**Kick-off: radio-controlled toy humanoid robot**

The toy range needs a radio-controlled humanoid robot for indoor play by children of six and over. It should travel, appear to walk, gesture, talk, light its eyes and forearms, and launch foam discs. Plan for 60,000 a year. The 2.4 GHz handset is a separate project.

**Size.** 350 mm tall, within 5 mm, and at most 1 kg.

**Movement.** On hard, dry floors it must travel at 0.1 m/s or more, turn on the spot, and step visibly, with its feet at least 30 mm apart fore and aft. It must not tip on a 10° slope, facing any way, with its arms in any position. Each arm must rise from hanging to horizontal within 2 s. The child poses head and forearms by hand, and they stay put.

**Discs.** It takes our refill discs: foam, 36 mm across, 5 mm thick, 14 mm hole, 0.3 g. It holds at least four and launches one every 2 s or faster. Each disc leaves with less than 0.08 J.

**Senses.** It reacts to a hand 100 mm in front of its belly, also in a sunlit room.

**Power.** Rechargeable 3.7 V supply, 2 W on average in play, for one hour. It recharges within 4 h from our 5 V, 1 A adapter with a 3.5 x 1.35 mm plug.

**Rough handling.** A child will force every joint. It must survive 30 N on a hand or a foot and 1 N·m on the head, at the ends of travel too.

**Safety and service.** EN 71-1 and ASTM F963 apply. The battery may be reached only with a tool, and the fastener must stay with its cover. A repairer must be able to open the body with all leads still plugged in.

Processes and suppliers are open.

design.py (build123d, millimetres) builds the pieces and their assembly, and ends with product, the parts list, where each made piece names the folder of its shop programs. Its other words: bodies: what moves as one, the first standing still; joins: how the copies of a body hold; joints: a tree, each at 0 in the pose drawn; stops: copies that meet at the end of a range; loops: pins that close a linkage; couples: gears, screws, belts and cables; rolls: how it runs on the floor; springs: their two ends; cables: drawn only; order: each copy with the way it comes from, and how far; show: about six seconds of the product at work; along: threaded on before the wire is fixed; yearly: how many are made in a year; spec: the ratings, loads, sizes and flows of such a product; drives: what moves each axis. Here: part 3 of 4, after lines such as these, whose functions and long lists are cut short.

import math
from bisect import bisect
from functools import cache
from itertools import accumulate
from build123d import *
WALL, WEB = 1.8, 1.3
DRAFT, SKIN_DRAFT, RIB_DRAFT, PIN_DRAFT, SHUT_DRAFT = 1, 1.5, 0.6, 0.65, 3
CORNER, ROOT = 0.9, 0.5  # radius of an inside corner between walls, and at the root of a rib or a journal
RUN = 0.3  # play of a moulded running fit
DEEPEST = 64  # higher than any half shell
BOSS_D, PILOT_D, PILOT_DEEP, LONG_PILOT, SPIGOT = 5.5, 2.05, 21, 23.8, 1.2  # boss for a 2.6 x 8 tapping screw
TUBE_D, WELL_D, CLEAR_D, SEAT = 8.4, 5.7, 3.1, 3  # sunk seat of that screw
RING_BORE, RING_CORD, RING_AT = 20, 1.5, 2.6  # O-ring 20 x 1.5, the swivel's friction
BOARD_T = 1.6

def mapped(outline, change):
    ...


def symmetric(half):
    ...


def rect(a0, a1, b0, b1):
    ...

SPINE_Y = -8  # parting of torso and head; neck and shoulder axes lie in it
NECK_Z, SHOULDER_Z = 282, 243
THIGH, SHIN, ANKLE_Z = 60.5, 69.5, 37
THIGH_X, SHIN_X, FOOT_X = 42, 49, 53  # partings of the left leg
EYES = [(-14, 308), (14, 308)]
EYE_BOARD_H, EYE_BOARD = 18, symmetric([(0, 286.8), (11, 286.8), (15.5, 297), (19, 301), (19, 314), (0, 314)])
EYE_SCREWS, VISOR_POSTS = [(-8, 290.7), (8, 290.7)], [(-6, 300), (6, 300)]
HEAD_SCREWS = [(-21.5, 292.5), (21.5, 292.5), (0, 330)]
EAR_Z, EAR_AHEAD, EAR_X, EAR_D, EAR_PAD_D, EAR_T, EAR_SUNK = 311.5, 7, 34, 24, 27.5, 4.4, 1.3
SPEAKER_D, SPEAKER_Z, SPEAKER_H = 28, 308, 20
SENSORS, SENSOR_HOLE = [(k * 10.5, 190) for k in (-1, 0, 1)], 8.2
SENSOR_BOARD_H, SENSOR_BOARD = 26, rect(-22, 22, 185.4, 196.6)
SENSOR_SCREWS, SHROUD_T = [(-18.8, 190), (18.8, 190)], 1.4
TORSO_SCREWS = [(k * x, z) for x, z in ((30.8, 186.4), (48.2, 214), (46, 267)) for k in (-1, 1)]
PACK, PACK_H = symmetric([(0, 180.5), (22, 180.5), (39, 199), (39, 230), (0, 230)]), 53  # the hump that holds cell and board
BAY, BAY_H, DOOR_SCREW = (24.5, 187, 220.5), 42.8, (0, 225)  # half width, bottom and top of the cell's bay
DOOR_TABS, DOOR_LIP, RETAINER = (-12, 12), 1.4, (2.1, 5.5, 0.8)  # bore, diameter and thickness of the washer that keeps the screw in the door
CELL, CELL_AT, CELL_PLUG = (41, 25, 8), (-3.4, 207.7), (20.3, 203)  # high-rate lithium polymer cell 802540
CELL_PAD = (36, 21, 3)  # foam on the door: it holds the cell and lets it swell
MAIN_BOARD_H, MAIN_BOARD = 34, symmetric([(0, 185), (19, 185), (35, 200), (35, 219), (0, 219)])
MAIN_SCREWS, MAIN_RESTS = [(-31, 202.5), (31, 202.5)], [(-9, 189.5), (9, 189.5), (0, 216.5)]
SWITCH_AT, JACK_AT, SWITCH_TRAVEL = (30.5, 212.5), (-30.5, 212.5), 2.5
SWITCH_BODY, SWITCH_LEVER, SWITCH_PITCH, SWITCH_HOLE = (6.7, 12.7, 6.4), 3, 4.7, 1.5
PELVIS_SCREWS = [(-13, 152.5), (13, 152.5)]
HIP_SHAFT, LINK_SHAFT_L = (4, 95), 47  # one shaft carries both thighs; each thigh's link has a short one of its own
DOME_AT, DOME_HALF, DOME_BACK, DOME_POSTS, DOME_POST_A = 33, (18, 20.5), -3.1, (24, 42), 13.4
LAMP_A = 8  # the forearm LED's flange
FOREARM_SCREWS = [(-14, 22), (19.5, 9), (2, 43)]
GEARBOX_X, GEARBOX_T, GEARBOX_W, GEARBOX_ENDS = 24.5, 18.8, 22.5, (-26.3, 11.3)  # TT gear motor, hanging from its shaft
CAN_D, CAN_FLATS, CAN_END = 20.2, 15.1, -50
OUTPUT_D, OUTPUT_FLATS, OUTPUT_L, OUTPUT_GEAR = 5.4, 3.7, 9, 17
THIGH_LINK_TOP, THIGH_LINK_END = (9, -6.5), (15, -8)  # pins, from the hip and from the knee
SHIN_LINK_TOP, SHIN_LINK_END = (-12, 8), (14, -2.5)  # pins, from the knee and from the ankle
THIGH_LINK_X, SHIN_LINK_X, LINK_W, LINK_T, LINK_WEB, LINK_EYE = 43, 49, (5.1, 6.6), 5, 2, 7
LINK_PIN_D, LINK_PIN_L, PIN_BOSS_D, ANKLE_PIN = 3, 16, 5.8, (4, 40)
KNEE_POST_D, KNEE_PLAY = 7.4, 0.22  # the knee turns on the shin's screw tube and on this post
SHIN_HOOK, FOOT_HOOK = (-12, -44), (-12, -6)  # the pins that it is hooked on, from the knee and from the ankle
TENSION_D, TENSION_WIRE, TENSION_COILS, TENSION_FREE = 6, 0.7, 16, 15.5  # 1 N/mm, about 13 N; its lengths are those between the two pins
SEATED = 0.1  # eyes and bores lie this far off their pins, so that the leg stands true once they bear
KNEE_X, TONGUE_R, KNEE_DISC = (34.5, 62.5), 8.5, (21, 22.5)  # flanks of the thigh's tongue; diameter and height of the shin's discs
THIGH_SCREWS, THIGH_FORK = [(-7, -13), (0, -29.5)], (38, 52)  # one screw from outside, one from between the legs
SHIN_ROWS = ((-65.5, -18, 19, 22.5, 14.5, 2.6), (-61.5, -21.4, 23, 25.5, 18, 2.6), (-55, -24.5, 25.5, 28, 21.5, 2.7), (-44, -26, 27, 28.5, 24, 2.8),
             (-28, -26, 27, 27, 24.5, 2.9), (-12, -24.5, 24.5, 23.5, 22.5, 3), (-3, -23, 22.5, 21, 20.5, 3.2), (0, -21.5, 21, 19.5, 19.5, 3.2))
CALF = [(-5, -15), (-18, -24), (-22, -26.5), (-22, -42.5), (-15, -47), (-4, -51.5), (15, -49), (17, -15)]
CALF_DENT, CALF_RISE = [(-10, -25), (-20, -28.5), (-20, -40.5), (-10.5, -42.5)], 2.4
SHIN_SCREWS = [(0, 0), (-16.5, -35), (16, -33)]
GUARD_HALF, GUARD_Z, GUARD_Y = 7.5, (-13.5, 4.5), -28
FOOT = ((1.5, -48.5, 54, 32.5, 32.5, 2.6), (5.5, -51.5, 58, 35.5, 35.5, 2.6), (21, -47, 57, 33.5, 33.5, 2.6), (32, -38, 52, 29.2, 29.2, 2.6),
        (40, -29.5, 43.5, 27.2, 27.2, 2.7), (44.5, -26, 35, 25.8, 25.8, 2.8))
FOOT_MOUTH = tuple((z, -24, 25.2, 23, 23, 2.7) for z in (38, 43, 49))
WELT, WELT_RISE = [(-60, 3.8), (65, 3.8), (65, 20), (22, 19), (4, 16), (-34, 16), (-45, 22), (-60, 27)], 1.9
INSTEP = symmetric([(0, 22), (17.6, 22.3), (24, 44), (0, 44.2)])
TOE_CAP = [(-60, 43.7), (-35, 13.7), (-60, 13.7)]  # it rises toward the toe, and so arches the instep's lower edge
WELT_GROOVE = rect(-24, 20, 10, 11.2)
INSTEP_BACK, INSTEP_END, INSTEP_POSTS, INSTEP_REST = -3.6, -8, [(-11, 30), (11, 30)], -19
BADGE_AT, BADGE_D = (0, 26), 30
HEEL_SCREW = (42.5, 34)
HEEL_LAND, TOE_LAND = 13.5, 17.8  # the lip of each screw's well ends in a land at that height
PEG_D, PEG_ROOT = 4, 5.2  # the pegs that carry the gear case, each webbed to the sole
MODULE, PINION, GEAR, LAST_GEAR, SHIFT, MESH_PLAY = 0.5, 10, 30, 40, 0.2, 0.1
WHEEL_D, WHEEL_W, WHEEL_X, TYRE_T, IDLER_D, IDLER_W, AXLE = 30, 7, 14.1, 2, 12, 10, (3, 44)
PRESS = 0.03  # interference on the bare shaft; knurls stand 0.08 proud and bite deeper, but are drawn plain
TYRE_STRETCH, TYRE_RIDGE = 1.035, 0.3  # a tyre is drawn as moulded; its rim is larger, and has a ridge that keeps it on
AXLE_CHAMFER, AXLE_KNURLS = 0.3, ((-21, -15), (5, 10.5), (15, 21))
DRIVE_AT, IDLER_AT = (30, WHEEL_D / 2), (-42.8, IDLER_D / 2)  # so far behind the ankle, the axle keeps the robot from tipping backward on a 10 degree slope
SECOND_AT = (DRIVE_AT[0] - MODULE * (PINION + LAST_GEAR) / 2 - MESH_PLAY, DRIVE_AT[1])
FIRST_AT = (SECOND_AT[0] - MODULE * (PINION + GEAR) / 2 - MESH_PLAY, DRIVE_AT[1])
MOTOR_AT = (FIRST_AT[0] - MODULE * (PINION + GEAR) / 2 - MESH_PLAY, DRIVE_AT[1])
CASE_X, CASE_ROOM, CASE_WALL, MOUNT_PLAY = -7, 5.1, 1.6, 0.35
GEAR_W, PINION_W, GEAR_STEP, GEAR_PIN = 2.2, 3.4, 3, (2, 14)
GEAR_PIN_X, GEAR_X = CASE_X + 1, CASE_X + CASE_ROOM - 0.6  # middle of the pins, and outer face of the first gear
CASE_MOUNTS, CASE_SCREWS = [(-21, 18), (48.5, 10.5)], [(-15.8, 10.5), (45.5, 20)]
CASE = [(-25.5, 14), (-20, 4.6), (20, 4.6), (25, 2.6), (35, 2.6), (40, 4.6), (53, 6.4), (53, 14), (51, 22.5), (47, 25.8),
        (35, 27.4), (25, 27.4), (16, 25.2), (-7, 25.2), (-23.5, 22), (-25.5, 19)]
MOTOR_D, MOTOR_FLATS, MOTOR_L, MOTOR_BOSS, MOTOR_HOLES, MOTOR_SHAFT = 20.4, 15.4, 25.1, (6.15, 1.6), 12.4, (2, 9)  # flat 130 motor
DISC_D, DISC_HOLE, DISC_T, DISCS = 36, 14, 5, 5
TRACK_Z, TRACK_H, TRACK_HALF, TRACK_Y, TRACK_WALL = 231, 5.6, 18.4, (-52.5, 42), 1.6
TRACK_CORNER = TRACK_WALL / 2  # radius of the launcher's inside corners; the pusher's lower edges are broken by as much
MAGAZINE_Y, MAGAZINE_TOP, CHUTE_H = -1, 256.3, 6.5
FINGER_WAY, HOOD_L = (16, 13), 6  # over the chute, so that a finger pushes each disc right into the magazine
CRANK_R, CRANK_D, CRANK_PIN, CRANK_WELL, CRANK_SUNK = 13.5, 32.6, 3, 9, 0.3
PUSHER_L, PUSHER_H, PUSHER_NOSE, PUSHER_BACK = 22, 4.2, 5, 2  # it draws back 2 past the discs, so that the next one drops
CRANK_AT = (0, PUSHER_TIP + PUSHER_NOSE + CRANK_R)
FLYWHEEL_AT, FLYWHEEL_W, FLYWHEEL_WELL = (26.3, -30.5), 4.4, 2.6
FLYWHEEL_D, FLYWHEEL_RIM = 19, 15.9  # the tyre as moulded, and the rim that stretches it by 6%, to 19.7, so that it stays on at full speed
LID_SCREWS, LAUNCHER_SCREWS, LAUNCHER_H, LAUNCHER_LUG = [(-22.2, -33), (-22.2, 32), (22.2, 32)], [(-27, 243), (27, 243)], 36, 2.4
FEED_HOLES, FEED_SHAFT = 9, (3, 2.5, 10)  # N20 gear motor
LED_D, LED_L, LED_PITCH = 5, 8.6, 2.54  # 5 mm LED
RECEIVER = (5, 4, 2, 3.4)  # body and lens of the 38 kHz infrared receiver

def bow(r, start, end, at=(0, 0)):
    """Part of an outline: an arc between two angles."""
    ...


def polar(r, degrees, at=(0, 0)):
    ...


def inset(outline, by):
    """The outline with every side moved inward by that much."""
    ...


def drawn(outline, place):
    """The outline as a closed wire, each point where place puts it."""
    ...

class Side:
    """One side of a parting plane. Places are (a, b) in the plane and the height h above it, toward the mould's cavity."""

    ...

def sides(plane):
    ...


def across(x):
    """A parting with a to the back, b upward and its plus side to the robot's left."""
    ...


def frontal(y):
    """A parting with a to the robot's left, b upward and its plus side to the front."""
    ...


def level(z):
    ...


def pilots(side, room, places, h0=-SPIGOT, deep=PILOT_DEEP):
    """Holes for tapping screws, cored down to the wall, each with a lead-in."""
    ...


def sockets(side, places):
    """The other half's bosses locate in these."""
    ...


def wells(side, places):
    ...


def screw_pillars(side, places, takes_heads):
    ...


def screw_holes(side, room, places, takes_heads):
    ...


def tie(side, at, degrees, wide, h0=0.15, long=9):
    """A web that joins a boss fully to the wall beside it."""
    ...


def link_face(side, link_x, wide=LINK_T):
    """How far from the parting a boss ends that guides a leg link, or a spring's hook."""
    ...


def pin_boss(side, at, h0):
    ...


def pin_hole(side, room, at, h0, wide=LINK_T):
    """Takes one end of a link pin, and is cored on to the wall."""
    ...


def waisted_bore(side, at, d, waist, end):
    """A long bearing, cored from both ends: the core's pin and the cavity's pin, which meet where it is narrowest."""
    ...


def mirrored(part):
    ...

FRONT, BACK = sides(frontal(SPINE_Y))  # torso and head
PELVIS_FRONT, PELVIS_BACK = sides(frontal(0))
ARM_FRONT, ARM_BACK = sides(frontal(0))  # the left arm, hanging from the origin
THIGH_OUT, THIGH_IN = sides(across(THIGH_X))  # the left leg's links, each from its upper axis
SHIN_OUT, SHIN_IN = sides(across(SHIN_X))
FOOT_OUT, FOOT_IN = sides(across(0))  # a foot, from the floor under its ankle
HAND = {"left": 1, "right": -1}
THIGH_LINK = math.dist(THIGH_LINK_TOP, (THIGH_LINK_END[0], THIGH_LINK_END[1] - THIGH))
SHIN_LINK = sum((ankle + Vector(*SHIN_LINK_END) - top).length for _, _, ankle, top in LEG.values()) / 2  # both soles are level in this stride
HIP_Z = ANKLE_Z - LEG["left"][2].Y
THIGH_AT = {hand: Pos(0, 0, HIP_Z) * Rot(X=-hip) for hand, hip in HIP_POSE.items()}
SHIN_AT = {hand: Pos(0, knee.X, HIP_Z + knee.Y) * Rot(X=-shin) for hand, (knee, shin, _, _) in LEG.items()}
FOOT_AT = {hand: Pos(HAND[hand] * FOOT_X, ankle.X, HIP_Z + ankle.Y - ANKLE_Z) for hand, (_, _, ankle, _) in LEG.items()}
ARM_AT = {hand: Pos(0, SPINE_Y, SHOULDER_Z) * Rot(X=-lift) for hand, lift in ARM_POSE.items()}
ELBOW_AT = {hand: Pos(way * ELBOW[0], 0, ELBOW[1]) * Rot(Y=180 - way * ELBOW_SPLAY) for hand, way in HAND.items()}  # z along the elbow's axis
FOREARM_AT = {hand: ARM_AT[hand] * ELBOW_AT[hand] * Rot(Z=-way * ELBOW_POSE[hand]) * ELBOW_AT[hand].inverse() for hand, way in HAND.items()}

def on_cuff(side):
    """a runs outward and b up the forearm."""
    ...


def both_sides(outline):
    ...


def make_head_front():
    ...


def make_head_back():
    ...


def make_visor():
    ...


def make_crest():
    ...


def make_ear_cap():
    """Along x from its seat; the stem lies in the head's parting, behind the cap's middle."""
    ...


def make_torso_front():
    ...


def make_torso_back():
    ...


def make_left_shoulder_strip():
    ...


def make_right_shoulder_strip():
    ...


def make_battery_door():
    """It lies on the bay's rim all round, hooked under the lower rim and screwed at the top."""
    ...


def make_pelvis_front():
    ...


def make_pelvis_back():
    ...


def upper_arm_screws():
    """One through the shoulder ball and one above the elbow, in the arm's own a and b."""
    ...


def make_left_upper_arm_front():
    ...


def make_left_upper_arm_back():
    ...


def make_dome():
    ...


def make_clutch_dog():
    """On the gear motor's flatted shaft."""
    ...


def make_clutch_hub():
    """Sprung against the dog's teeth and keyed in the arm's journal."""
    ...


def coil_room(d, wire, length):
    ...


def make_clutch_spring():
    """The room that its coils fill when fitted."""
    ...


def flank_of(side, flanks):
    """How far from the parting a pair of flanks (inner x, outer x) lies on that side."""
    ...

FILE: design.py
def leg_link(length, top_pin):
    """A link of H section along x, widest in the middle against buckling, with a chamfered eye at each end."""
    eyes, widths = ((SEATED, top_pin), (length - SEATED, LINK_PIN_D)), ((0, LINK_W[0]), (length / 2, LINK_W[1]), (length, LINK_W[0]))
    with BuildPart() as link:
        for side in sides(level(0)):
            add(side.prism([(x, k * w / 2) for k in (-1, 1) for x, w in widths[::-k]], 0, LINK_T / 2 - 0.05))
            add([side.post((x, 0), LINK_EYE + d - LINK_PIN_D, 0, LINK_T / 2) for x, d in eyes])
            add(side.prism(rect(4.5, length - 4, -0.9, 0.9), LINK_WEB / 2, LINK_T, -3), mode=Mode.SUBTRACT)
        add([bore(d + 0.2, -LINK_T / 2, LINK_T / 2, (x, 0), 0.5) for x, d in eyes], mode=Mode.SUBTRACT)
    return link.part


def make_thigh_link():
    return leg_link(THIGH_LINK, HIP_SHAFT[0])


def make_shin_link():
    return leg_link(SHIN_LINK, LINK_PIN_D)


def hooks(hand):
    """Where an ankle spring's two pins stand."""
    x = HAND[hand] * SHIN_LINK_X
    return (SHIN_AT[hand] * Pos(x, *SHIN_HOOK)).position, (FOOT_AT[hand] * Pos(x - HAND[hand] * FOOT_X, *FOOT_SPRING_PIN)).position


def tension_length():
    return round(min(math.dist(*hooks(hand)) for hand in HAND) - LINK_PIN_D, 1)


def make_ankle_spring():
    """The room that its coils fill between the pins; its hooks go on round them."""
    return coil_room(TENSION_D, TENSION_WIRE, tension_length())


# ---------------------------------------------------------------- shins
ANKLE, ANKLE_HALF = (0, -SHIN), 15


def knee_guard(side, less=0):
    (z0, z1), y, half = GUARD_Z, GUARD_Y + less, GUARD_HALF - less
    z0, z1 = z0 + less, z1 - less
    base = [(y, z1 - 1.2), (y, z0 + 1.2), (-19, z0), (-19, z1)]
    return side.hull([(a, b + (b < 0) * -0.3 + (b > 0) * 0.3, -0.6 - less) for a, b in base] + [(a + 0.3 * (a == y), b, half + 3.5 * (a > y)) for a, b in base])


@cache
def shin_skin(side):
    d, high = KNEE_DISC
    with BuildPart() as skin:
        add(side.body(SHIN_ROWS))
        add(side.panel(SHIN_ROWS, CALF, CALF_RISE, 20, 4) - side.dent(SHIN_ROWS, CALF_DENT, 1, 20))
        add(side.panel(SHIN_ROWS, [(-11, -1.2), (-19.5, -1.2), (-23, -11), (-21.5, -27), (-4, -17)], 1, 15))
        add(side.lathe((0, 0), [(0, -0.6), (d / 2 + 0.35, -0.6), (d / 2, high - 1.2), (d / 2 - 1.2, high), (7.2, high), (6.6, high - 0.9), (5, high - 0.9), (4.6, high), (0, high)]))
        add(knee_guard(side))
        add(side.prism(rect(GUARD_Y - 1, GUARD_Y + 1, GUARD_Z[0] + 2.5, GUARD_Z[1] - 4.5), -0.6, GUARD_HALF - 1.5, 3))
        lug = [(-5, 5 - SHIN), *bow(3.9, 180, 360, ANKLE), (5, 5 - SHIN)]
        add(side.prism(lug, -0.6, ANKLE_HALF + side.way * (FOOT_X - SHIN_X), 0.6))
        add(side.footing())
    return skin.part


@cache
def shin_hollow(side):
    room, inner = side.body(SHIN_ROWS, -WALL), side is SHIN_IN
    pin_face, hook_face = link_face(side, THIGH_LINK_X), link_face(side, SHIN_LINK_X, TENSION_D)
    with BuildPart() as hollow:
        add([room, knee_guard(side, WALL), side.beyond()])
        add(side.backing(SHIN_ROWS, CALF, CALF_RISE, 20, 4) - side.dent(SHIN_ROWS, inset(CALF_DENT, -WALL), 1 - WALL, 20))
        add(side.notch(rect(-19.9, 19.5, -9.5, 14), flank_of(side, KNEE_X) + RUN, SHUT_DRAFT))  # the thigh's tongue comes in here
        add(side.post((0, 0), KNEE_DISC[0] - 2 * WALL, 5, KNEE_DISC[1] - 2.6))
        add([side.notch(way, 8, SHUT_DRAFT) for way in (rect(-16.5, -5.9, -SHIN, -58), rect(5.9, 17.7, -SHIN, -58))])  # for the spring and the wires, and for the link
        room = hollow.part
        add([pin_boss(side, THIGH_LINK_END, pin_face), tie(side, THIGH_LINK_END, -90, 1.1, pin_face + 0.3, 11), pin_boss(side, SHIN_HOOK, hook_face)], mode=Mode.SUBTRACT)
        add([pin_hole(side, room, THIGH_LINK_END, pin_face), pin_hole(side, room, SHIN_HOOK, hook_face, TENSION_D)])
        add(screw_pillars(side, SHIN_SCREWS, inner), mode=Mode.SUBTRACT)
        if not inner:
            add(side.post((0, 0), KNEE_POST_D, 0.1, DEEPEST, -RIB_DRAFT), mode=Mode.SUBTRACT)
        add(screw_holes(side, room, SHIN_SCREWS, inner))
        add(ankle_bore(side)[0])
    return hollow.part


def ankle_bore(side):
    return waisted_bore(side, (0, -SHIN - SEATED), ANKLE_PIN[0] + 0.2, 8, 25)


def shin_openings(side):
    return [ankle_bore(side)[1], *(wells(side, SHIN_SCREWS) if side is SHIN_IN else [])]


@cache
def make_left_shin_outer():
    with BuildPart() as shell:
        add(shin_skin(SHIN_OUT))
        add(shin_hollow(SHIN_OUT), mode=Mode.SUBTRACT)
        add(shin_openings(SHIN_OUT), mode=Mode.SUBTRACT)
    return shell.part


@cache
def make_left_shin_inner():
    with BuildPart() as shell:
        add(shin_skin(SHIN_IN))
        add(shin_hollow(SHIN_IN), mode=Mode.SUBTRACT)
        add(shin_openings(SHIN_IN), mode=Mode.SUBTRACT)
    return shell.part


def make_right_shin_outer():
    return mirrored(make_left_shin_outer())


def make_right_shin_inner():
    return mirrored(make_left_shin_inner())


# ---------------------------------------------------------------- feet
FOOT_PIN, FOOT_SPRING_PIN = ((y, ANKLE_Z + z) for y, z in (SHIN_LINK_END, FOOT_HOOK))
TOE_OUT, TOE_IN = sides(across(-IDLER_W / 2 - RUN))  # the toe's screw boss crosses the parting as the idler's axle, and meets its tube here
TOE = Side(frontal(INSTEP_END))  # looks forward at the instep


def badge(side, less=0):
    """The round boss on the outside of the foot, leaning with its flank, or the room behind it."""
    centre, lean = side.at(*BADGE_AT, 31.6), math.radians(20)
    face = Side(Plane(centre, side.plane.x_dir, side.pull * math.cos(lean) + side.plane.y_dir * math.sin(lean)))
    r, foot = BADGE_D / 2 - less, -4.4 - less
    return face.lathe((0, 0), [(0, foot), (r + 3.4, foot), (r, 2.4 - less), (r - 1.2, 3 - less), (0, 3 - less)])


def toe_cap(side, by=0):
    return side.prism(inset(TOE_CAP, -by), -2, 40, -SHUT_DRAFT, true_at=0)


@cache
def foot_skin(side):
    with BuildPart() as skin:
        add(side.body(FOOT))
        welt = side.panel(FOOT, WELT, WELT_RISE, 0, 1)
        if side is FOOT_OUT:
            add([welt - side.dent(FOOT, WELT_GROOVE, WELT_RISE - 0.6, 35), badge(side)])
        else:
            add([welt, side.panel(FOOT, [(-18, 22), (2, 22), (2, 35.5), (-13, 36.5)], 0.7, 30)])
        add(side.footing())
    return skin.part


@cache
def foot_hollow(side):
    inner, toe = side is FOOT_IN, TOE_IN if side is FOOT_IN else TOE_OUT
    pin_face, hook_face = (link_face(side, SHIN_LINK_X - FOOT_X, wide) for wide in (LINK_T, TENSION_D))
    cheek, r, root = IDLER_W / 2 + RUN, PEG_D / 2, WHEEL_X - 0.15
    with BuildPart() as hollow:
        add([side.body(FOOT, -WALL), side.backing(FOOT, WELT, WELT_RISE, 0, 1), side.beyond()])
        if not inner:
            add(badge(side, WALL))
        room = hollow.part
        window = TOE.prism(mapped(INSTEP, lambda p: (p[0] + 0.024 * p[0] * (p[1] > 40), p[1] + 2 * (p[1] > 40))), 0, 50, 0.6, true_at=20) - toe_cap(side)  # the instep's
        add(side.shut_off(side.body(FOOT_MOUTH, -0.01) + window, b1=FOOT[-1][0] + 1.1, half=55))
        add(side.notch(rect(DRIVE_AT[0] - 12.5, DRIVE_AT[0] + 12.5, -1, 6), WHEEL_X + WHEEL_W + 1, SHUT_DRAFT))  # the wheels' window
        add(side.post(IDLER_AT, IDLER_D + 1.7, -1, cheek + 0.3, SHUT_DRAFT))
        add(side.rib(rect(INSTEP_REST + 0.1, INSTEP_REST + 1.3, 28, 31.5), 0.3), mode=Mode.SUBTRACT)  # behind the instep
        add(side.post((0, ANKLE_Z), 7, ANKLE_HALF + RUN / 2, DEEPEST, -RIB_DRAFT), mode=Mode.SUBTRACT)
        add(side.post((0, ANKLE_Z), ANKLE_PIN[0] + 0.18, ANKLE_HALF - 1, ANKLE_PIN[1] / 2 + 0.15, PIN_DRAFT))
        add(side.post((0, ANKLE_Z), ANKLE_PIN[0] - 0.8, ANKLE_HALF, side.depth(foot_skin(side), (0, ANKLE_Z)) - 2.2))  # cored on to the wall
        add([pin_boss(side, FOOT_PIN, pin_face), pin_boss(side, FOOT_SPRING_PIN, hook_face)], mode=Mode.SUBTRACT)
        add([tie(side, FOOT_PIN, -90, WEB, pin_face + 0.5, 7.6), tie(side, FOOT_SPRING_PIN, -90, WEB, hook_face + 0.5, 4.8), tie(side, FOOT_SPRING_PIN, 90, WEB, hook_face + 0.5, 5.2)], mode=Mode.SUBTRACT)
        add([pin_hole(side, room, FOOT_PIN, pin_face), pin_hole(side, room, FOOT_SPRING_PIN, hook_face, TENSION_D)])
        peg = [(0, 9), (r - 0.5, 9), (r - 0.05, 9.5), (r, root), (PEG_ROOT / 2, root), (PEG_ROOT / 2 + 0.5, DEEPEST), (0, DEEPEST)]
        add([side.lathe(at, peg) for at in CASE_MOUNTS], mode=Mode.SUBTRACT)  # they carry the gear case
        add([tie(side, (y, z), -90, WEB, root + 0.2, z - 2.2) for y, z in CASE_MOUNTS], mode=Mode.SUBTRACT)
        add([*screw_pillars(side, [HEEL_SCREW], inner), tie(side, HEEL_SCREW, 40, 6 if inner else 4.4), *screw_pillars(toe, [IDLER_AT], inner)], mode=Mode.SUBTRACT)
        if not inner:
            add([tie(side, IDLER_AT, 90, WEB, cheek, 4.6), tie(side, IDLER_AT, -90, 4.4, cheek, 3.8)], mode=Mode.SUBTRACT)  # the idler runs against these
        add(screw_holes(side, room, [HEEL_SCREW], inner) + (sockets(toe, [IDLER_AT]) if inner else pilots(toe, room, [IDLER_AT], deep=LONG_PILOT)))
    return hollow.part


def foot_openings(side):
    if side is FOOT_OUT:
        return []
    lands = [side.tilted(HEEL_SCREW, 45).prism(rect(0, 6, -2.2, 2.2), HEEL_LAND, 30, -DRAFT), side.prism(rect(IDLER_AT[0] - 4.2, IDLER_AT[0], 0, 4), TOE_LAND, 30, -DRAFT)]
    return wells(side, [HEEL_SCREW]) + wells(TOE_IN, [IDLER_AT]) + lands


@cache
def make_left_foot_outer():
    with BuildPart() as shell:
        add(foot_skin(FOOT_OUT))
        add(foot_hollow(FOOT_OUT), mode=Mode.SUBTRACT)
    return shell.part


@cache
def make_left_foot_inner():
    with BuildPart() as shell:
        add(foot_skin(FOOT_IN))
        add(foot_hollow(FOOT_IN), mode=Mode.SUBTRACT)
        add(foot_openings(FOOT_IN), mode=Mode.SUBTRACT)
    return shell.part


def make_right_foot_outer():
    return mirrored(make_left_foot_outer())


def make_right_foot_inner():
    return mirrored(make_left_foot_inner())


@cache
def instep_skin():
    with BuildPart() as skin:
        add(FOOT_OUT.whole(FOOT, 0.3) & TOE.prism(inset(INSTEP, 0.15), 0.15, 50, 0.6, true_at=20) - [toe_cap(side, 0.2) for side in (FOOT_OUT, FOOT_IN)])
        for plate in both_sides([(6, 26), (16, 26), (19, 38), (7.5, 38)]):
            add(FOOT_OUT.whole(FOOT, 0.9) & TOE.prism(plate, 5, 50, 2, true_at=28))
        add(FOOT_OUT.whole(FOOT, -WALL - 0.58) & TOE.prism(symmetric([(0, 20.3), (18.9, 20.5), (23.3, 36.5), (0, 36.7)]), 1, 50, 0.6, true_at=20))
    return skin.part


@cache
def instep_hollow():
    with BuildPart() as hollow:
        add([FOOT_OUT.whole(FOOT, INSTEP_BACK), FOOT_OUT.whole(FOOT_MOUTH, -0.01)])
        add(FOOT_OUT.whole(FOOT, -1.6) & TOE.prism(symmetric([(0, 26), (16, 26.2), (19.6, 39), (0, 39.2)]), -1, 50, 0.6, true_at=20))
        add([TOE.hull([(k * a, b, h) for a in (19, 30) for b, h in ((25.8, -1), (27, 21.5), (38, 2.8), (38.2, -1))]) for k in (1, -1)])  # blunts the flange's ends
        add(TOE.prism(rect(-26.5, 26.5, 17, 47), -2, 50, SHUT_DRAFT, true_at=0), mode=Mode.INTERSECT)  # the cavity shuts on these flanks
        add(Side(TOE.plane.offset(0.3)).beyond())
        add([TOE.post(at, 3, INSTEP_END - INSTEP_REST, 50, -RIB_DRAFT) for at in INSTEP_POSTS], mode=Mode.SUBTRACT)
    return hollow.part


def make_instep():
    with BuildPart() as instep:
        add(instep_skin())
        add(instep_hollow(), mode=Mode.SUBTRACT)
    return instep.part


# ---------------------------------------------------------------- foot drive
CASE_MOTOR, CASE_COVER = sides(across(CASE_X))
FLAT, UNDER = sides(Plane.XY)


def gear_pin_end(side):
    return GEAR_PIN[1] / 2 + side.way * (GEAR_PIN_X - CASE_X) + 0.1


def bearing_end(side):
    return WHEEL_X - RUN / 2 - side.way * CASE_X


def rear_mount(r):
    """A slot, so that the case goes on both of the foot's pegs however the two mouldings shrink."""
    y, z = CASE_MOUNTS[1]
    return [*bow(r, -90, 90, (y + MOUNT_PLAY, z)), *bow(r, 90, 270, (y - MOUNT_PLAY, z))]

@cache
def gear_case_skin(side):
    outside, reach = CASE_ROOM + CASE_WALL, bearing_end(side)
    with BuildPart() as skin:
        add(side.prism(CASE, -0.6, outside, true_at=0))
        add([side.post(DRIVE_AT, 5.6, 5, reach, 0.6), side.post(CASE_MOUNTS[0], PEG_D + 3, 5, reach, 0.6)])  # axle bearing and front mount
        add(side.prism(rear_mount(PEG_D / 2 + 1.5), 5, reach, 0.6))
        add([side.post(at, 4.2, 5, gear_pin_end(side) + 0.9) for at in (FIRST_AT, SECOND_AT)])
        if side is CASE_MOTOR:
            add([side.post(at, 4.8, 5, outside + 1.4) for at in CASE_SCREWS])
        add(side.footing())
    return skin.part


@cache
def gear_case_hollow(side):
    cover, length = side is CASE_COVER, GEAR_W + PINION_W
    with BuildPart() as hollow:
        add([side.prism(inset(CASE, CASE_WALL), -1, CASE_ROOM, true_at=0), side.beyond()])
        for k, at in enumerate((FIRST_AT, SECOND_AT)):
            face = side.way * (GEAR_X - k * GEAR_STEP - cover * length - CASE_X) + 0.12
            add(side.post(at, 3.7, face, CASE_ROOM + 1, -0.5), mode=Mode.SUBTRACT)  # sets the gear along its pin
            add(side.lathe(at, [(0, face - 0.5), (GEAR_PIN[0] / 2 + 0.6, face - 0.5), (GEAR_PIN[0] / 2 + 0.02, face + 0.1), (GEAR_PIN[0] / 2 + 0.02, gear_pin_end(side)), (0, gear_pin_end(side))]))
        end = bearing_end(side)
        for at, r in ((DRIVE_AT, AXLE[0] / 2 + 0.11), (CASE_MOUNTS[0], PEG_D / 2 + 0.11)):  # only the outer end bears
            add(side.lathe(at, [(0, 3), (r + 0.45, 3), (r + 0.15, end - 2.8), (r, end - 2.6), (r, end + 0.5), (0, end + 0.5)]))
        add(side.prism(rear_mount(r), -1, end + 0.5, PIN_DRAFT, true_at=end))
        add(screw_pillars(side, CASE_SCREWS, cover), mode=Mode.SUBTRACT)
        if cover:
            add([tie(side, at, degrees, 6, long=5.2) for at, degrees in zip(CASE_SCREWS, (-90, 55))], mode=Mode.SUBTRACT)
        add(screw_holes(side, gear_case_skin(side), CASE_SCREWS, cover))
    return hollow.part


def gear_case_openings(side):
    if side is CASE_COVER:
        return wells(side, CASE_SCREWS)
    screws = [side.post((MOTOR_AT[0], MOTOR_AT[1] + k * MOTOR_HOLES / 2), 2.3, 4, 10, 0) for k in (1, -1)]
    return [*screws, side.post(MOTOR_AT, MOTOR_BOSS[0] + 0.1, 4, 10, 0)]


def make_gear_case():
    with BuildPart() as case:
        add(gear_case_skin(CASE_MOTOR))
        add(gear_case_hollow(CASE_MOTOR), mode=Mode.SUBTRACT)
        add(gear_case_openings(CASE_MOTOR), mode=Mode.SUBTRACT)
    return case.part


def make_gear_case_cover():
    with BuildPart() as cover:
        add(gear_case_skin(CASE_COVER))
        add(gear_case_hollow(CASE_COVER), mode=Mode.SUBTRACT)
        add(gear_case_openings(CASE_COVER), mode=Mode.SUBTRACT)
    return cover.part


def teeth(count, shift, z0, z1, phase=0):
    """Involute teeth of 20 degrees; with no phase, one points along x."""
    pitch, pressure = MODULE * count / 2, math.radians(20)
    base, root, tip = pitch * math.cos(pressure), pitch + MODULE * (shift - 1.25), pitch + MODULE * (shift + 1)
    involute = lambda r: math.tan(a := math.acos(min(base / r, 1))) - a
    half = lambda r: math.degrees((math.pi / 2 + 2 * shift * math.tan(pressure) - 0.05) / count + involute(pitch) - involute(r))
    radii, outline = [root + (tip - root) * k / 3 for k in range(4)], []
    for middle in (360 * (k + phase) / count for k in range(count)):
        for way, run in ((-1, radii), (1, radii[::-1])):
            flank = [polar(r, middle + way * half(r)) for r in run]
            outline += [flank[0], flank[1:-1], flank[-1]]
    return Solid.extrude(Face(drawn(outline, lambda a, b: Vector(a, b, z0))), (0, 0, z1 - z0))


def bore(d, z0, z1, at=(0, 0), lead=0.3):
    """A through hole with a lead-in at each end."""
    r, mouth = d / 2, d / 2 + lead - 0.05
    return FLAT.lathe(at, [(0, z0), (mouth, z0), (r, z0 + lead), (r, z1 - lead), (mouth, z1), (0, z1)])


def make_motor_pinion():
    with BuildPart() as pinion:
        add(teeth(PINION, SHIFT, 0, 4.5))
        add(bore(MOTOR_SHAFT[0] - PRESS, 0, 4.5), mode=Mode.SUBTRACT)
    return pinion.part


def make_compound_gear():
    with BuildPart() as gear:
        add(teeth(GEAR, -SHIFT, 0, GEAR_W, 0.5))
        add(teeth(PINION, SHIFT, GEAR_W, GEAR_W + PINION_W))
        add(bore(GEAR_PIN[0] + 0.14, 0, GEAR_W + PINION_W), mode=Mode.SUBTRACT)
    return gear.part


def make_axle_gear():
    with BuildPart() as gear:
        add(teeth(LAST_GEAR, -SHIFT, 0, GEAR_W, 0.5))
        add(UNDER.post((0, 0), 6.4, 0, 4))
        add(bore(AXLE[0] - PRESS, -4, GEAR_W), mode=Mode.SUBTRACT)
    return gear.part


def make_axle():
    """Knurled under the wheels and the gear."""
    with BuildPart() as axle:
        Cylinder(AXLE[0] / 2, AXLE[1])
        chamfer(axle.edges().filter_by(GeomType.CIRCLE), AXLE_CHAMFER)
    return axle.part


def spoked(d, wide, rim, hole, ridge=0):
    """A hub and a rim joined by a web in the middle."""
    r, h = d / 2, wide / 2
    profile = [(0, 0), (r + ridge, 0), (r - 0.01, 0.6), (r - 0.04, h - 0.3), (r - 0.3, h), (r - rim + 0.04, h), (r - rim, 0.8), (3.04, 0.8), (3, h), (0, h)]
    with BuildPart() as wheel:
        add([side.lathe((0, 0), profile) for side in (FLAT, UNDER)])
        add(bore(hole, -h, h), mode=Mode.SUBTRACT)
    return wheel.part


def tyre_ring(d, wide, thick):
    with BuildPart() as tyre:
        with BuildSketch():
            Circle(d / 2)
            Circle(d / 2 - thick, mode=Mode.SUBTRACT)
        extrude(amount=wide / 2, both=True)
        fillet(tyre.edges().filter_by(GeomType.CIRCLE).sort_by(SortBy.RADIUS)[-2:], 0.6)
    return tyre.part


def make_drive_wheel():
    return spoked((WHEEL_D - 2 * TYRE_T) * TYRE_STRETCH, WHEEL_W, 1.5, AXLE[0] - PRESS, TYRE_RIDGE)


def make_tyre():
    return tyre_ring(WHEEL_D, WHEEL_W - 0.6, TYRE_T)


def make_idler():
    """The roller under the toe, which runs on the toe's screw boss."""
    r, h = IDLER_D / 2, IDLER_W / 2
    with BuildPart() as idler:
        add([side.lathe((0, 0), [(0, 0), (r, 0), (r - 0.07, h - 0.6), (r - 0.6, h), (0, h)]) for side in (FLAT, UNDER)])
        add(bore(BOSS_D + 0.5, -h, h), mode=Mode.SUBTRACT)
    return idler.part


# ---------------------------------------------------------------- launcher
TRACK, TRACK_UNDER = sides(level(TRACK_Z - WALL))
LID, PUSHER = Side(level(TRACK_Z + TRACK_H)), sides(level(TRACK_CORNER))
TRACK_PLAN = rect(-TRACK_HALF - TRACK_WALL, TRACK_HALF + TRACK_WALL, *TRACK_Y)
CRANK_WELL_R, FLYWHEEL_WELL_R = (CRANK_D + 2 * RUN) / 2, 9


def motor_screws(at, apart):
    return [(at[0] + k * apart / 2, at[1]) for k in (1, -1)]


def make_launcher_track():
    gap = FLYWHEEL_D / 2 + 0.5
    runs = [(-1, *TRACK_Y), (1, TRACK_Y[0], FLYWHEEL_AT[1] - gap), (1, FLYWHEEL_AT[1] + gap, TRACK_Y[1])]
    motors = ((CRANK_AT, CRANK_WELL_R, CRANK_WELL, TRACK_CORNER, 4.2, FEED_HOLES, 1.9),
              (FLYWHEEL_AT, FLYWHEEL_WELL_R, FLYWHEEL_WELL, ROOT, MOTOR_BOSS[0] + 0.1, MOTOR_HOLES, 2.3))
    with BuildPart() as track:
        add(TRACK.prism(TRACK_PLAN, 0, WALL))
        add([TRACK.prism(rect(*sorted((k * TRACK_HALF, k * (TRACK_HALF + TRACK_WALL - 0.1))), y0 + 0.1, y1 - 0.1), 1, WALL + TRACK_H, 0.6) for k, y0, y1 in runs])
        fillet(track.edges(Select.NEW).filter_by_position(Axis.X, -TRACK_HALF - 0.1, TRACK_HALF + 0.1), TRACK_CORNER)
        add(TRACK_UNDER.post(CRANK_AT, 2 * (CRANK_WELL_R + TRACK_WALL), 0, CRANK_WELL - WALL + TRACK_WALL))
        root, rim = track.edges().filter_by(GeomType.CIRCLE).sort_by(SortBy.LENGTH)[-2:].sort_by(Axis.Z, reverse=True)
        fillet(root, TRACK_CORNER)
        fillet(rim, TRACK_CORNER + TRACK_WALL)
        add([TRACK_UNDER.post(FLYWHEEL_AT, 2 * (FLYWHEEL_WELL_R + TRACK_WALL), 0, FLYWHEEL_WELL - WALL + TRACK_WALL), TRACK.post(FLYWHEEL_AT, 2 * (FLYWHEEL_WELL_R + TRACK_WALL), 0, WALL - 0.1)])
        add([side.post(at, BOSS_D + 0.2, 0, high) for at in LID_SCREWS for side, high in ((TRACK, WALL + TRACK_H), (TRACK_UNDER, 1.5))])
        add([TRACK.prism(rect(*sorted((math.copysign(19, x), x)), y - 2.3, y + 2.3), 0, WALL + TRACK_H - 0.1) for x, y in LID_SCREWS])
        add([TRACK.post(at, PILOT_D - 0.12, -2, 10, -PIN_DRAFT) for at in LID_SCREWS], mode=Mode.SUBTRACT)
        for at, r, deep, corner, boss, apart, screw in motors:
            add(TRACK_UNDER.rounded(TRACK.post(at, 2 * r - 0.2, WALL - deep, WALL + 0.05, -DRAFT), corner), mode=Mode.SUBTRACT)
            add([TRACK.post(at, boss, -12, 0, 0), *(TRACK.post(hole, screw, -12, 0, 0) for hole in motor_screws(at, apart))], mode=Mode.SUBTRACT)
    return track.part


def hood(by=0):
    """The room for a fingertip in the magazine's roof, or the hood over it."""
    half, rear, roof = FINGER_WAY[0] / 2 - 1 + by, MAGAZINE_Y + DISC_D / 2, MAGAZINE_TOP - TRACK_Z - TRACK_H + CHUTE_H
    return LID.rounded(LID.prism(rect(-half, half, rear - HOOD_L - by, rear + 5), roof - 1 + by, roof - CHUTE_H + FINGER_WAY[1] + by, SHUT_DRAFT, true_at=roof), TRACK_CORNER + by)


def magazine_bore():
    """The core that forms the magazine. Above the rear rim it shuts off against the cavity, and so leaves the window for the discs."""
    r, top = DISC_D / 2 + 0.45, MAGAZINE_TOP - TRACK_Z - TRACK_H
    at, wall, roof = (0, MAGAZINE_Y), [(0, -2), (r + 0.6, -2), (r + 0.35, top)], top + CHUTE_H
    bore = LID.lathe(at, [*wall, (r, roof), (r - 0.4, top + FINGER_WAY[1] + 1), (0, top + FINGER_WAY[1] + 1)])
    window = LID.prism(rect(-30, 30, MAGAZINE_Y - 4.6, 30), -3, roof, SHUT_DRAFT, true_at=roof)
    return LID.lathe(at, [*wall, (r, roof, TRACK_CORNER), (0, roof)]) + (bore & (window + hood()))


def make_launcher_lid():
    """Roof of the track, with the closed magazine and the cross wall by which the launcher is screwed to the chest."""
    at, r, top, y = (0, MAGAZINE_Y), DISC_D / 2 + 0.45, MAGAZINE_TOP - TRACK_Z - TRACK_H, SPINE_Y - LAUNCHER_H
    x, z = LAUNCHER_SCREWS[1]
    roof, high = top + CHUTE_H, z - TRACK_Z - TRACK_H
    with BuildPart() as lid:
        add(LID.lathe(at, [(0, 0), (r + 3.1, 0), (r + 3.05, TRACK_WALL), (r + 2.1, TRACK_WALL, TRACK_CORNER), (r + 1.7, roof + TRACK_WALL, TRACK_WALL), (0, roof + TRACK_WALL)]))
        add(LID.prism(rect(-25, 25, MAGAZINE_Y - 4, 25), top, top + 10, -SHUT_DRAFT), mode=Mode.SUBTRACT)  # open toward the chute
        add(LID.post(at, 2 * r, roof, roof + TRACK_WALL, 3.6))
        add(hood(TRACK_WALL) & LID.post(at, 2 * r, roof, roof + 12, 3.6))
        add(LID.prism(TRACK_PLAN, 0, TRACK_WALL))
        add([LID.post(screw, 7, 0, TRACK_WALL) for screw in LID_SCREWS])
        add([Side(LID.plane, -1).prism(rail, 0, TRACK_H - PUSHER_H - RUN) for rail in both_sides(rect(16.6, 17.8, MAGAZINE_Y + 10.5, TRACK_Y[1] - 0.5))])  # they hold the pusher down
        add(LID.prism(rect(-x - 5.8, x + 5.8, y - 1, y + 8.5), 0, TRACK_WALL))
        lugs = [LID.prism(lug, 0, high + 3, 0.5, true_at=high) for lug in both_sides(rect(x - 4.8, x + 4.8, y, y + LAUNCHER_LUG))]
        add(LID.prism(rect(-x, x, y + 0.3, y + 1.9), 0, high + 2, 0.5, true_at=high) + lugs)
        fillet(lid.edges(Select.NEW).group_by(Axis.Z)[-1], TRACK_CORNER)
        for way in (1, -1):
            for a in (way * (x - 4), way * (x + 4)):
                add(LID.loft((1, rect(a - 0.7, a + 0.7, y + 1, y + 7.6)), (high + 2.5, rect(a - 0.55, a + 0.55, y + 1, y + LAUNCHER_LUG + 0.4))))  # gussets
            add(LID.prism(rect(way * x - CLEAR_D / 2, way * x + CLEAR_D / 2, y - 1, y + 3.5), high - 1.5, 15, -DRAFT), mode=Mode.SUBTRACT)
        add(magazine_bore(), mode=Mode.SUBTRACT)
        add([LID.post(screw, CLEAR_D, -1, 3, 0) for screw in LID_SCREWS], mode=Mode.SUBTRACT)
    return lid.part


def make_disc_pusher():
    half, high, pin = TRACK_HALF - 0.2, PUSHER_H, CRANK_PIN / 2 + 0.12
    with BuildPart() as pusher:
        add([side.prism(rect(-half, half, 0, PUSHER_L), 0, h, draft) for side, h, draft in zip(PUSHER, (high - TRACK_CORNER, TRACK_CORNER), (0.6, 45))])
        add([FLAT.prism(pocket, -1, high - 1.6) for pocket in both_sides(rect(0.6, half - 1.6, PUSHER_NOSE + pin + 1.6, PUSHER_L - 1.6))], mode=Mode.SUBTRACT)
        add(FLAT.prism(rect(-CRANK_R - pin - 0.3, CRANK_R + pin + 0.3, PUSHER_NOSE - pin, PUSHER_NOSE + pin), -1, high + 1, 0.6, true_at=high), mode=Mode.SUBTRACT)
    return pusher.part


def make_feed_crank():
    """Its top lies just under the track's floor; the pusher keeps it on its flatted shaft."""
    with BuildPart() as crank:
        add(UNDER.post((0, 0), CRANK_D, 0, WALL))
        add(UNDER.post((0, 0), 6.4, 1, CRANK_WELL - WALL))
        add(FLAT.post((0, -CRANK_R), CRANK_PIN, 0, PUSHER_H - 0.2, 0.5))
        with BuildSketch():
            Circle((FEED_SHAFT[0] - PRESS) / 2)
            with Locations((0, FEED_SHAFT[1] - FEED_SHAFT[0] / 2)):
                Rectangle(4, 2, align=(Align.CENTER, Align.MIN), mode=Mode.SUBTRACT)
        extrude(amount=-CRANK_WELL, mode=Mode.SUBTRACT)
    return crank.part


def make_flywheel():
    return spoked(FLYWHEEL_RIM, FLYWHEEL_W, 1.8, MOTOR_SHAFT[0] - PRESS, TYRE_RIDGE)


def make_flywheel_tyre():
    return tyre_ring(FLYWHEEL_D, FLYWHEEL_W, TYRE_T)


def make_foam_disc():
    with BuildPart() as disc:
        with BuildSketch():
            Circle(DISC_D / 2)
            Circle(DISC_HOLE / 2, mode=Mode.SUBTRACT)
        extrude(amount=DISC_T)
        fillet(disc.edges().filter_by(GeomType.CIRCLE).sort_by(SortBy.RADIUS)[-2:], 0.4)
    return disc.part


# ---------------------------------------------------------------- boards
def middle_of(outline):
    return (min(b for _, b in outline) + max(b for _, b in outline)) / 2


def bare_board(outline, screws, lamps=(), switch=None):
    """Seen from the robot's front, with its origin in its middle."""
    z = middle_of(outline)
    with BuildPart() as board:
        with BuildSketch():
            Polygon(*[(a, b - z) for a, b in outline], align=None)
            with Locations(*[(a, b - z) for a, b in screws]):
                Circle(CLEAR_D / 2, mode=Mode.SUBTRACT)
            for a, b in lamps:
                with Locations((a, b - z - LED_PITCH / 2), (a, b - z + LED_PITCH / 2)):
                    Circle(0.45, mode=Mode.SUBTRACT)
            if switch:
                with Locations((switch[0], switch[1] - z)), GridLocations(0, SWITCH_PITCH, 1, 3):
                    Circle(SWITCH_HOLE / 2, mode=Mode.SUBTRACT)
        extrude(amount=BOARD_T)
    return board.part


def make_main_board():
    return bare_board(MAIN_BOARD, MAIN_SCREWS, switch=SWITCH_AT)


def make_eye_board():
    return bare_board(EYE_BOARD, EYE_SCREWS, EYES)


def make_sensor_board():
    return bare_board(SENSOR_BOARD, SENSOR_SCREWS, SENSORS[::2])


# ---------------------------------------------------------------- bought parts
def turned_part(profile):
    with BuildPart() as part:
        with BuildSketch(Plane.XZ):
            Polygon(*profile, align=None)
        revolve(axis=Axis.Z)
    return part.part


def pan_head_screw(d, length, head_d, head_h, tip_d, tip_l):
    with BuildPart() as screw:
        add(turned_part([(0, -length), (tip_d / 2, -length), (d / 2, tip_l - length), (d / 2, 0), (head_d / 2, 0), (head_d / 2, 0.55 * head_h), (head_d / 3, head_h), (0, head_h)]))
        with BuildSketch(Plane.XY.offset(head_h)):
            Rectangle(head_d / 2, d / 5)
            Rectangle(d / 5, head_d / 2)
        extrude(amount=-head_h / 2, mode=Mode.SUBTRACT)
    return screw.part


def make_screw():
    return pan_head_screw(2.6, 8, 4.9, 2.16, 0.5, 2.08)


def make_clutch_screw():
    return pan_head_screw(2.2, 9.5, 4.2, 1.83, 0.4, 1.76)


def make_motor_screw():
    return pan_head_screw(2, 4, 4, 1.6, 1.5, 0.24)


def make_feed_screw():
    return pan_head_screw(1.6, 3, 3.2, 1.3, 1.2, 0.19)


def make_clutch_washer():
    return turned_part(rect(1.2, 5, 0, 0.8))


def make_screw_retainer():
    hole, d, thick = RETAINER
    return turned_part(rect(hole / 2, d / 2, 0, thick))


def dowel(d, length):
    with BuildPart() as pin:
        Cylinder(d / 2, length, align=(Align.CENTER, Align.CENTER, Align.MIN))
        chamfer(pin.edges().filter_by(GeomType.CIRCLE), d / 10)
    return pin.part


def make_hip_shaft():
    return dowel(*HIP_SHAFT)


def make_link_shaft():
    return dowel(HIP_SHAFT[0], LINK_SHAFT_L)


def make_link_pin():
    return dowel(LINK_PIN_D, LINK_PIN_L)


def make_ankle_pin():
    return dowel(*ANKLE_PIN)


def make_gear_pin():
    return dowel(*GEAR_PIN)


def make_friction_ring():
    with BuildPart() as ring:
        Torus((RING_BORE + RING_CORD) / 2, RING_CORD / 2)
    return ring.part


def make_motor():
    """Flat 130 motor: face on z = 0, flats toward y, screw holes and terminals along x."""
    with BuildPart() as can:
        with BuildSketch():
            Circle(MOTOR_D / 2)
            Rectangle(MOTOR_D, MOTOR_FLATS, mode=Mode.INTERSECT)
        extrude(amount=-MOTOR_L)
        add([FLAT.post((0, 0), MOTOR_BOSS[0], 0, MOTOR_BOSS[1], 0), UNDER.post((0, 0), MOTOR_BOSS[0], MOTOR_L, MOTOR_L + 2.1, 0)])
        with Locations(*[(x, 0, -MOTOR_L - 1.2) for x, _ in motor_screws((0, 0), 15.2)]):
            Box(0.4, 2, 2.4)
        add([UNDER.post(at, 2, 0, 3.2, 0) for at in motor_screws((0, 0), MOTOR_HOLES)], mode=Mode.SUBTRACT)
        add([UNDER.post((0, 0), MOTOR_SHAFT[0] + 0.06, -2, MOTOR_L + 1, 0), UNDER.post((0, 0), 12.6, 4, 19, 0)], mode=Mode.SUBTRACT)
    return can.part


def make_motor_rotor():
    with BuildPart() as rotor:
        add(UNDER.post((0, 0), MOTOR_SHAFT[0], -MOTOR_SHAFT[1], MOTOR_L + 0.9, 0))
        add(UNDER.post((0, 0), 12, 4.1, 18.9, 0))
    return rotor.part


def make_shoulder_gear_motor():
    """TT gear motor: its output along z, its 130 motor toward -x."""
    x0, x1 = GEARBOX_ENDS
    with BuildPart() as unit:
        with Locations(((x0 + x1) / 2, 0, GEARBOX_T / 2)):
            Box(x1 - x0, GEARBOX_W, GEARBOX_T)
        fillet(unit.edges().filter_by(Axis.Z).group_by(Axis.X)[-1], 5)
        with BuildSketch(Plane((x0, 0, GEARBOX_T / 2), (0, 1, 0), (-1, 0, 0))):
            Circle(CAN_D / 2)
            Rectangle(CAN_D, CAN_FLATS, mode=Mode.INTERSECT)
        extrude(amount=x0 - CAN_END)
        with Locations(*[(CAN_END - 1.2, y, GEARBOX_T / 2) for y in (-7, 7)]):
            Box(2.4, 0.4, 2)
        add(FLAT.post((0, 0), 9, GEARBOX_T, GEARBOX_T + 0.8, 0))
        add([FLAT.post((0, 0), OUTPUT_D + 0.1, 1, GEARBOX_T + 1, 0), FLAT.post((0, 0), OUTPUT_GEAR + 1, 1.9, 5.1, 0)], mode=Mode.SUBTRACT)
    return unit.part


def make_shoulder_output():
    with BuildPart() as shaft:
        with BuildSketch(Plane.XY.offset(GEARBOX_T)):
            Circle(OUTPUT_D / 2)
            Rectangle(OUTPUT_FLATS, OUTPUT_D, mode=Mode.INTERSECT)
        extrude(amount=OUTPUT_L)
        add([FLAT.post((0, 0), OUTPUT_D, 1.1, GEARBOX_T + 0.8, 0), FLAT.post((0, 0), OUTPUT_GEAR, 2, 5, 0)])
        add(FLAT.post((0, 0), 1.75, GEARBOX_T + 1, GEARBOX_T + OUTPUT_L, 0), mode=Mode.SUBTRACT)
    return shaft.part


def make_feed_gear_motor():
    """N20 gear motor: face on z = 0, screw holes along x."""
    with BuildPart() as unit:
        Box(12, 10, 9, align=(Align.CENTER, Align.CENTER, Align.MAX))
        with BuildSketch(Plane.XY.offset(-9)):
            Circle(6)
            Rectangle(12, 10, mode=Mode.INTERSECT)
        extrude(amount=-15)
        with Locations((4, 0, -25), (-4, 0, -25)):
            Box(0.4, 1.5, 2)
        add(FLAT.post((0, 0), 4, 0, 0.8, 0))
        add([UNDER.post((0, 0), FEED_SHAFT[0] + 0.06, -1, 5, 0), *(UNDER.post(at, 1.6, 0, 2.2, 0) for at in motor_screws((0, 0), FEED_HOLES))], mode=Mode.SUBTRACT)
    return unit.part


def make_feed_output():
    d, flat, length = FEED_SHAFT
    with BuildPart() as shaft:
        add(FLAT.post((0, 0), d, -4.9, length, 0))
        add(FLAT.prism(rect(-d, d, flat - d / 2, d), 1.5, length, 0), mode=Mode.SUBTRACT)
    return shaft.part


def make_led():
    with BuildPart() as led:
        Cylinder(LED_D / 2, LED_L, align=(Align.CENTER, Align.CENTER, Align.MIN))
        fillet(led.edges().sort_by(Axis.Z)[-1], LED_D / 2 - 0.1)
        add(FLAT.post((0, 0), 5.8, 0, 1, 0))
        add([UNDER.post((0, k * LED_PITCH / 2), 0.5, 0, 3, 0) for k in (1, -1)])
    return led.part


def make_infrared_receiver():
    long, wide, high, lens = RECEIVER
    with BuildPart() as receiver:
        Box(long, wide, high, align=(Align.CENTER, Align.CENTER, Align.MIN))
        with Locations((0, 0, high)):
            Sphere(lens / 2)
    return receiver.part


def make_speaker():
    r = SPEAKER_D / 2
    return turned_part([(0, -5), (6.75, -5), (6.75, -3.2), (11, -3.2), (r - 1, -1.4), (r, -1.4), (r, 0), (r - 2, 0), (4, -1.6), (0, -0.8)])


def make_cell():
    with BuildPart() as cell:
        Box(*CELL, align=(Align.CENTER, Align.CENTER, Align.MIN))
        fillet(cell.edges().filter_by(Axis.X), 1.5)
    return cell.part


def make_cell_pad():
    """As cut, before the door squeezes it onto the cell."""
    with BuildPart() as pad:
        Box(*CELL_PAD, align=(Align.CENTER, Align.CENTER, Align.MIN))
    return pad.part


def make_power_switch():
    half, travel = SWITCH_LEVER / 2, SWITCH_TRAVEL / 2
    with BuildPart() as body:
        Box(*SWITCH_BODY, align=(Align.CENTER, Align.CENTER, Align.MIN))
        add([FLAT.prism(rect(-2.5, 2.5, -4.6, 4.6), 2, 5.5, 0), FLAT.prism(rect(-half - 0.05, half + 0.05, -half - travel, half + travel), 5, 7, 0)], mode=Mode.SUBTRACT)
    return body.part


def make_switch_lever():
    half = SWITCH_LEVER / 2
    with BuildPart() as lever:
        add(FLAT.prism(rect(-2.45, 2.45, -3.2, 3.2), 2.05, 5.45, 0))
        add(FLAT.prism(rect(-half, half, -half, half), 5, PACK_H + 2 - MAIN_BOARD_H - BOARD_T, 0))
    return lever.part


def make_charging_socket():
    top = PACK_H - MAIN_BOARD_H - BOARD_T - 0.3
    return turned_part([(0, 0), (3.6, 0), (3.6, top - 3), (3, top - 3), (3, top), (1.85, top), (1.85, top - 9), (0.65, top - 9), (0.65, top - 2), (0, top - 2)])


# ---------------------------------------------------------------- where the copies stand
HANDS = tuple(HAND)


def handed(hand, place):
    """A place on a left link, carried over to that hand's link."""
    plane, flip = Plane(place), lambda v: Vector(HAND[hand] * v.X, v.Y, v.Z)
    return Location(Plane(flip(plane.origin), flip(plane.x_dir), flip(plane.z_dir)))


def seats(side, places, h=SEAT):
    return [side.seat(at, h) for at in places]


def facing_out(side, at, h):
    """A part's z along the pull, with x along a for the plus side and y along b for both."""
    return Location(Plane(side.at(*at, h), side.plane.x_dir * side.way, side.pull))


def turned_in(side, at, h):
    """The same, with z against the pull."""
    return facing_out(side, at, h) * Rot(Y=180)


def inboard(at, x):
    """On an axis of a foot's gearbox, with z toward the robot's right."""
    return Location(Plane((x, *at), (0, 1, 0), (-1, 0, 0)))


def link_at(hand, x, start, end):
    """A leg link from one pin (y, z, from the hip) to the other."""
    return Location(Plane((HAND[hand] * x, start.X, HIP_Z + start.Y), (0, *tuple(end - start)[:2]), (1, 0, 0)))


def pin_at(x, at, length):
    return Location(Plane((x - length / 2, *at), (0, 1, 0), (1, 0, 0)))


def spring_ends(hand):
    """Where an ankle spring's hooks leave its two pins."""
    top, bottom = hooks(hand)
    inward = (bottom - top).normalized() * LINK_PIN_D / 2
    return top + inward, bottom - inward


def spring_at(hand):
    top, bottom = spring_ends(hand)
    return Location(Plane((top + bottom) / 2, (1, 0, 0), bottom - top)) * Pos(Z=-tension_length() / 2)


def clutch_at(hand, x):
    return ARM_AT[hand] * Location(Plane((HAND[hand] * x, 0, 0), (0, 0, 1), (HAND[hand], 0, 0)))


LEFT_CUFF = on_cuff(ARM_FRONT)
FIST_AT = Location(Plane(LEFT_CUFF.at(0, 0), LEFT_CUFF.plane.x_dir, -LEFT_CUFF.plane.y_dir))
RIGHT_FIST_AT = handed("right", FIST_AT) * Rot(Z=180)
DOME_SEAT = Location(Plane(LEFT_CUFF.at(0, DOME_AT), -LEFT_CUFF.pull, LEFT_CUFF.plane.x_dir))
LAMP_SEAT = Location(Plane(LEFT_CUFF.at(LAMP_A, DOME_AT), LEFT_CUFF.pull, LEFT_CUFF.plane.x_dir))
GEAR_MOTOR_AT = {hand: Location(Plane((way * GEARBOX_X, SPINE_Y, SHOULDER_Z), (0, 0, 1), (way, 0, 0))) for hand, way in HAND.items()}
FOOT_MOTOR = inboard(MOTOR_AT, CASE_X + CASE_ROOM + CASE_WALL) * Rot(Z=90)
FLYWHEEL_MOTOR, FEED_MOTOR = (Pos(*at, TRACK_Z - deep - TRACK_WALL) for at, deep in ((FLYWHEEL_AT, FLYWHEEL_WELL), (CRANK_AT, CRANK_WELL)))
FLYWHEEL_MID = Pos(*FLYWHEEL_AT, TRACK_Z + 0.3 + FLYWHEEL_W / 2)
WHEELS = [FOOT_AT[hand] * inboard(DRIVE_AT, k * (WHEEL_X + WHEEL_W / 2)) for hand in HANDS for k in (1, -1)]
BOARD_BACK = MAIN_BOARD_H + BOARD_T
SCREWS = {
    "eye board": [turned_in(FRONT, at, EYE_BOARD_H - BOARD_T) for at in EYE_SCREWS],
    "head": seats(BACK, HEAD_SCREWS),
    "sensor board": [turned_in(FRONT, at, SENSOR_BOARD_H - BOARD_T) for at in SENSOR_SCREWS],
    "lid": seats(LID, LID_SCREWS, TRACK_WALL),
    "launcher": [turned_in(FRONT, at, LAUNCHER_H - LAUNCHER_LUG) for at in LAUNCHER_SCREWS],
    "main board": [turned_in(BACK, at, MAIN_BOARD_H) for at in MAIN_SCREWS],
    "torso": seats(BACK, TORSO_SCREWS),
    "door": seats(BACK, [DOOR_SCREW], PACK_H + WALL),
    "pelvis": seats(PELVIS_BACK, PELVIS_SCREWS),
    **{f"{hand} {link}": [at[hand] * (handed(hand, seat) if link != "gear case" else seat) for seat in places]
       for hand in HANDS for link, at, places in (
           ("upper arm", ARM_AT, seats(ARM_BACK, upper_arm_screws())), ("forearm", FOREARM_AT, seats(on_cuff(ARM_BACK), FOREARM_SCREWS)),
           ("thigh", THIGH_AT, seats(THIGH_OUT, THIGH_SCREWS[:1]) + seats(THIGH_IN, THIGH_SCREWS[1:])), ("shin", SHIN_AT, seats(SHIN_IN, SHIN_SCREWS)),
           ("foot", FOOT_AT, seats(FOOT_IN, [HEEL_SCREW]) + seats(TOE_IN, [IDLER_AT])), ("gear case", FOOT_AT, seats(CASE_COVER, CASE_SCREWS)))},
}
MOTORS = [FOOT_AT[hand] * FOOT_MOTOR for hand in HANDS]

if __name__ == "__main__":
    screw, motor_screw, feed_screw, clutch_screw, led = make_screw(), make_motor_screw(), make_feed_screw(), make_clutch_screw(), make_led()
    motor, rotor, gear_motor, output = make_motor(), make_motor_rotor(), make_shoulder_gear_motor(), make_shoulder_output()
    ear_cap, ring, dome, instep, disc = make_ear_cap(), make_friction_ring(), make_dome(), make_instep(), make_foam_disc()
    dog, hub, spring, washer = make_clutch_dog(), make_clutch_hub(), make_clutch_spring(), make_clutch_washer()
    thigh_link, shin_link, link_pin, ankle_pin, link_shaft = make_thigh_link(), make_shin_link(), make_link_pin(), make_ankle_pin(), make_link_shaft()
    case, cover, gear_pin, axle = make_gear_case(), make_gear_case_cover(), make_gear_pin(), make_axle()
    pinion, compound_gear, axle_gear = make_motor_pinion(), make_compound_gear(), make_axle_gear()
    wheel, tyre, idler, ankle_spring = make_drive_wheel(), make_tyre(), make_idler(), make_ankle_spring()
    assembly = Compound(children=[
        Pos() * make_torso_front(),  # Torso front-1
        Pos() * make_torso_back(),  # Torso back-1
        Pos() * make_left_shoulder_strip(),  # Left shoulder strip-1
        Pos() * make_right_shoulder_strip(),  # Right shoulder strip-1
        Pos() * make_battery_door(),  # Battery door-1
        Pos() * make_pelvis_front(),  # Pelvis front-1
        Pos() * make_pelvis_back(),  # Pelvis back-1
        Pos() * make_head_front(),  # Head front-1
        Pos() * make_head_back(),  # Head back-1
        Pos() * make_visor(),  # Visor-1
        Pos() * make_crest(),  # Crest-1
        *[Pos(way * EAR_X, SPINE_Y - EAR_AHEAD, EAR_Z) * Rot(Y=90 - 90 * way) * ear_cap for way in (1, -1)],  # Ear cap
        facing_out(FRONT, (0, middle_of(EYE_BOARD)), EYE_BOARD_H - BOARD_T) * make_eye_board(),  # Eye board-1
        *[facing_out(FRONT, at, EYE_BOARD_H) * led for at in EYES],  # Eye LED
        facing_out(BACK, (0, SPEAKER_Z), SPEAKER_H) * make_speaker(),  # Speaker-1
        Pos(0, SPINE_Y, NECK_Z + RING_AT) * ring,  # Friction ring-1
        *[ARM_AT[hand] * ELBOW_AT[hand] * Pos(Z=RING_AT) * ring for hand in HANDS],  # Friction ring
        ARM_AT["left"] * make_left_upper_arm_front(),  # Left upper arm front-1
        ARM_AT["left"] * make_left_upper_arm_back(),  # Left upper arm back-1
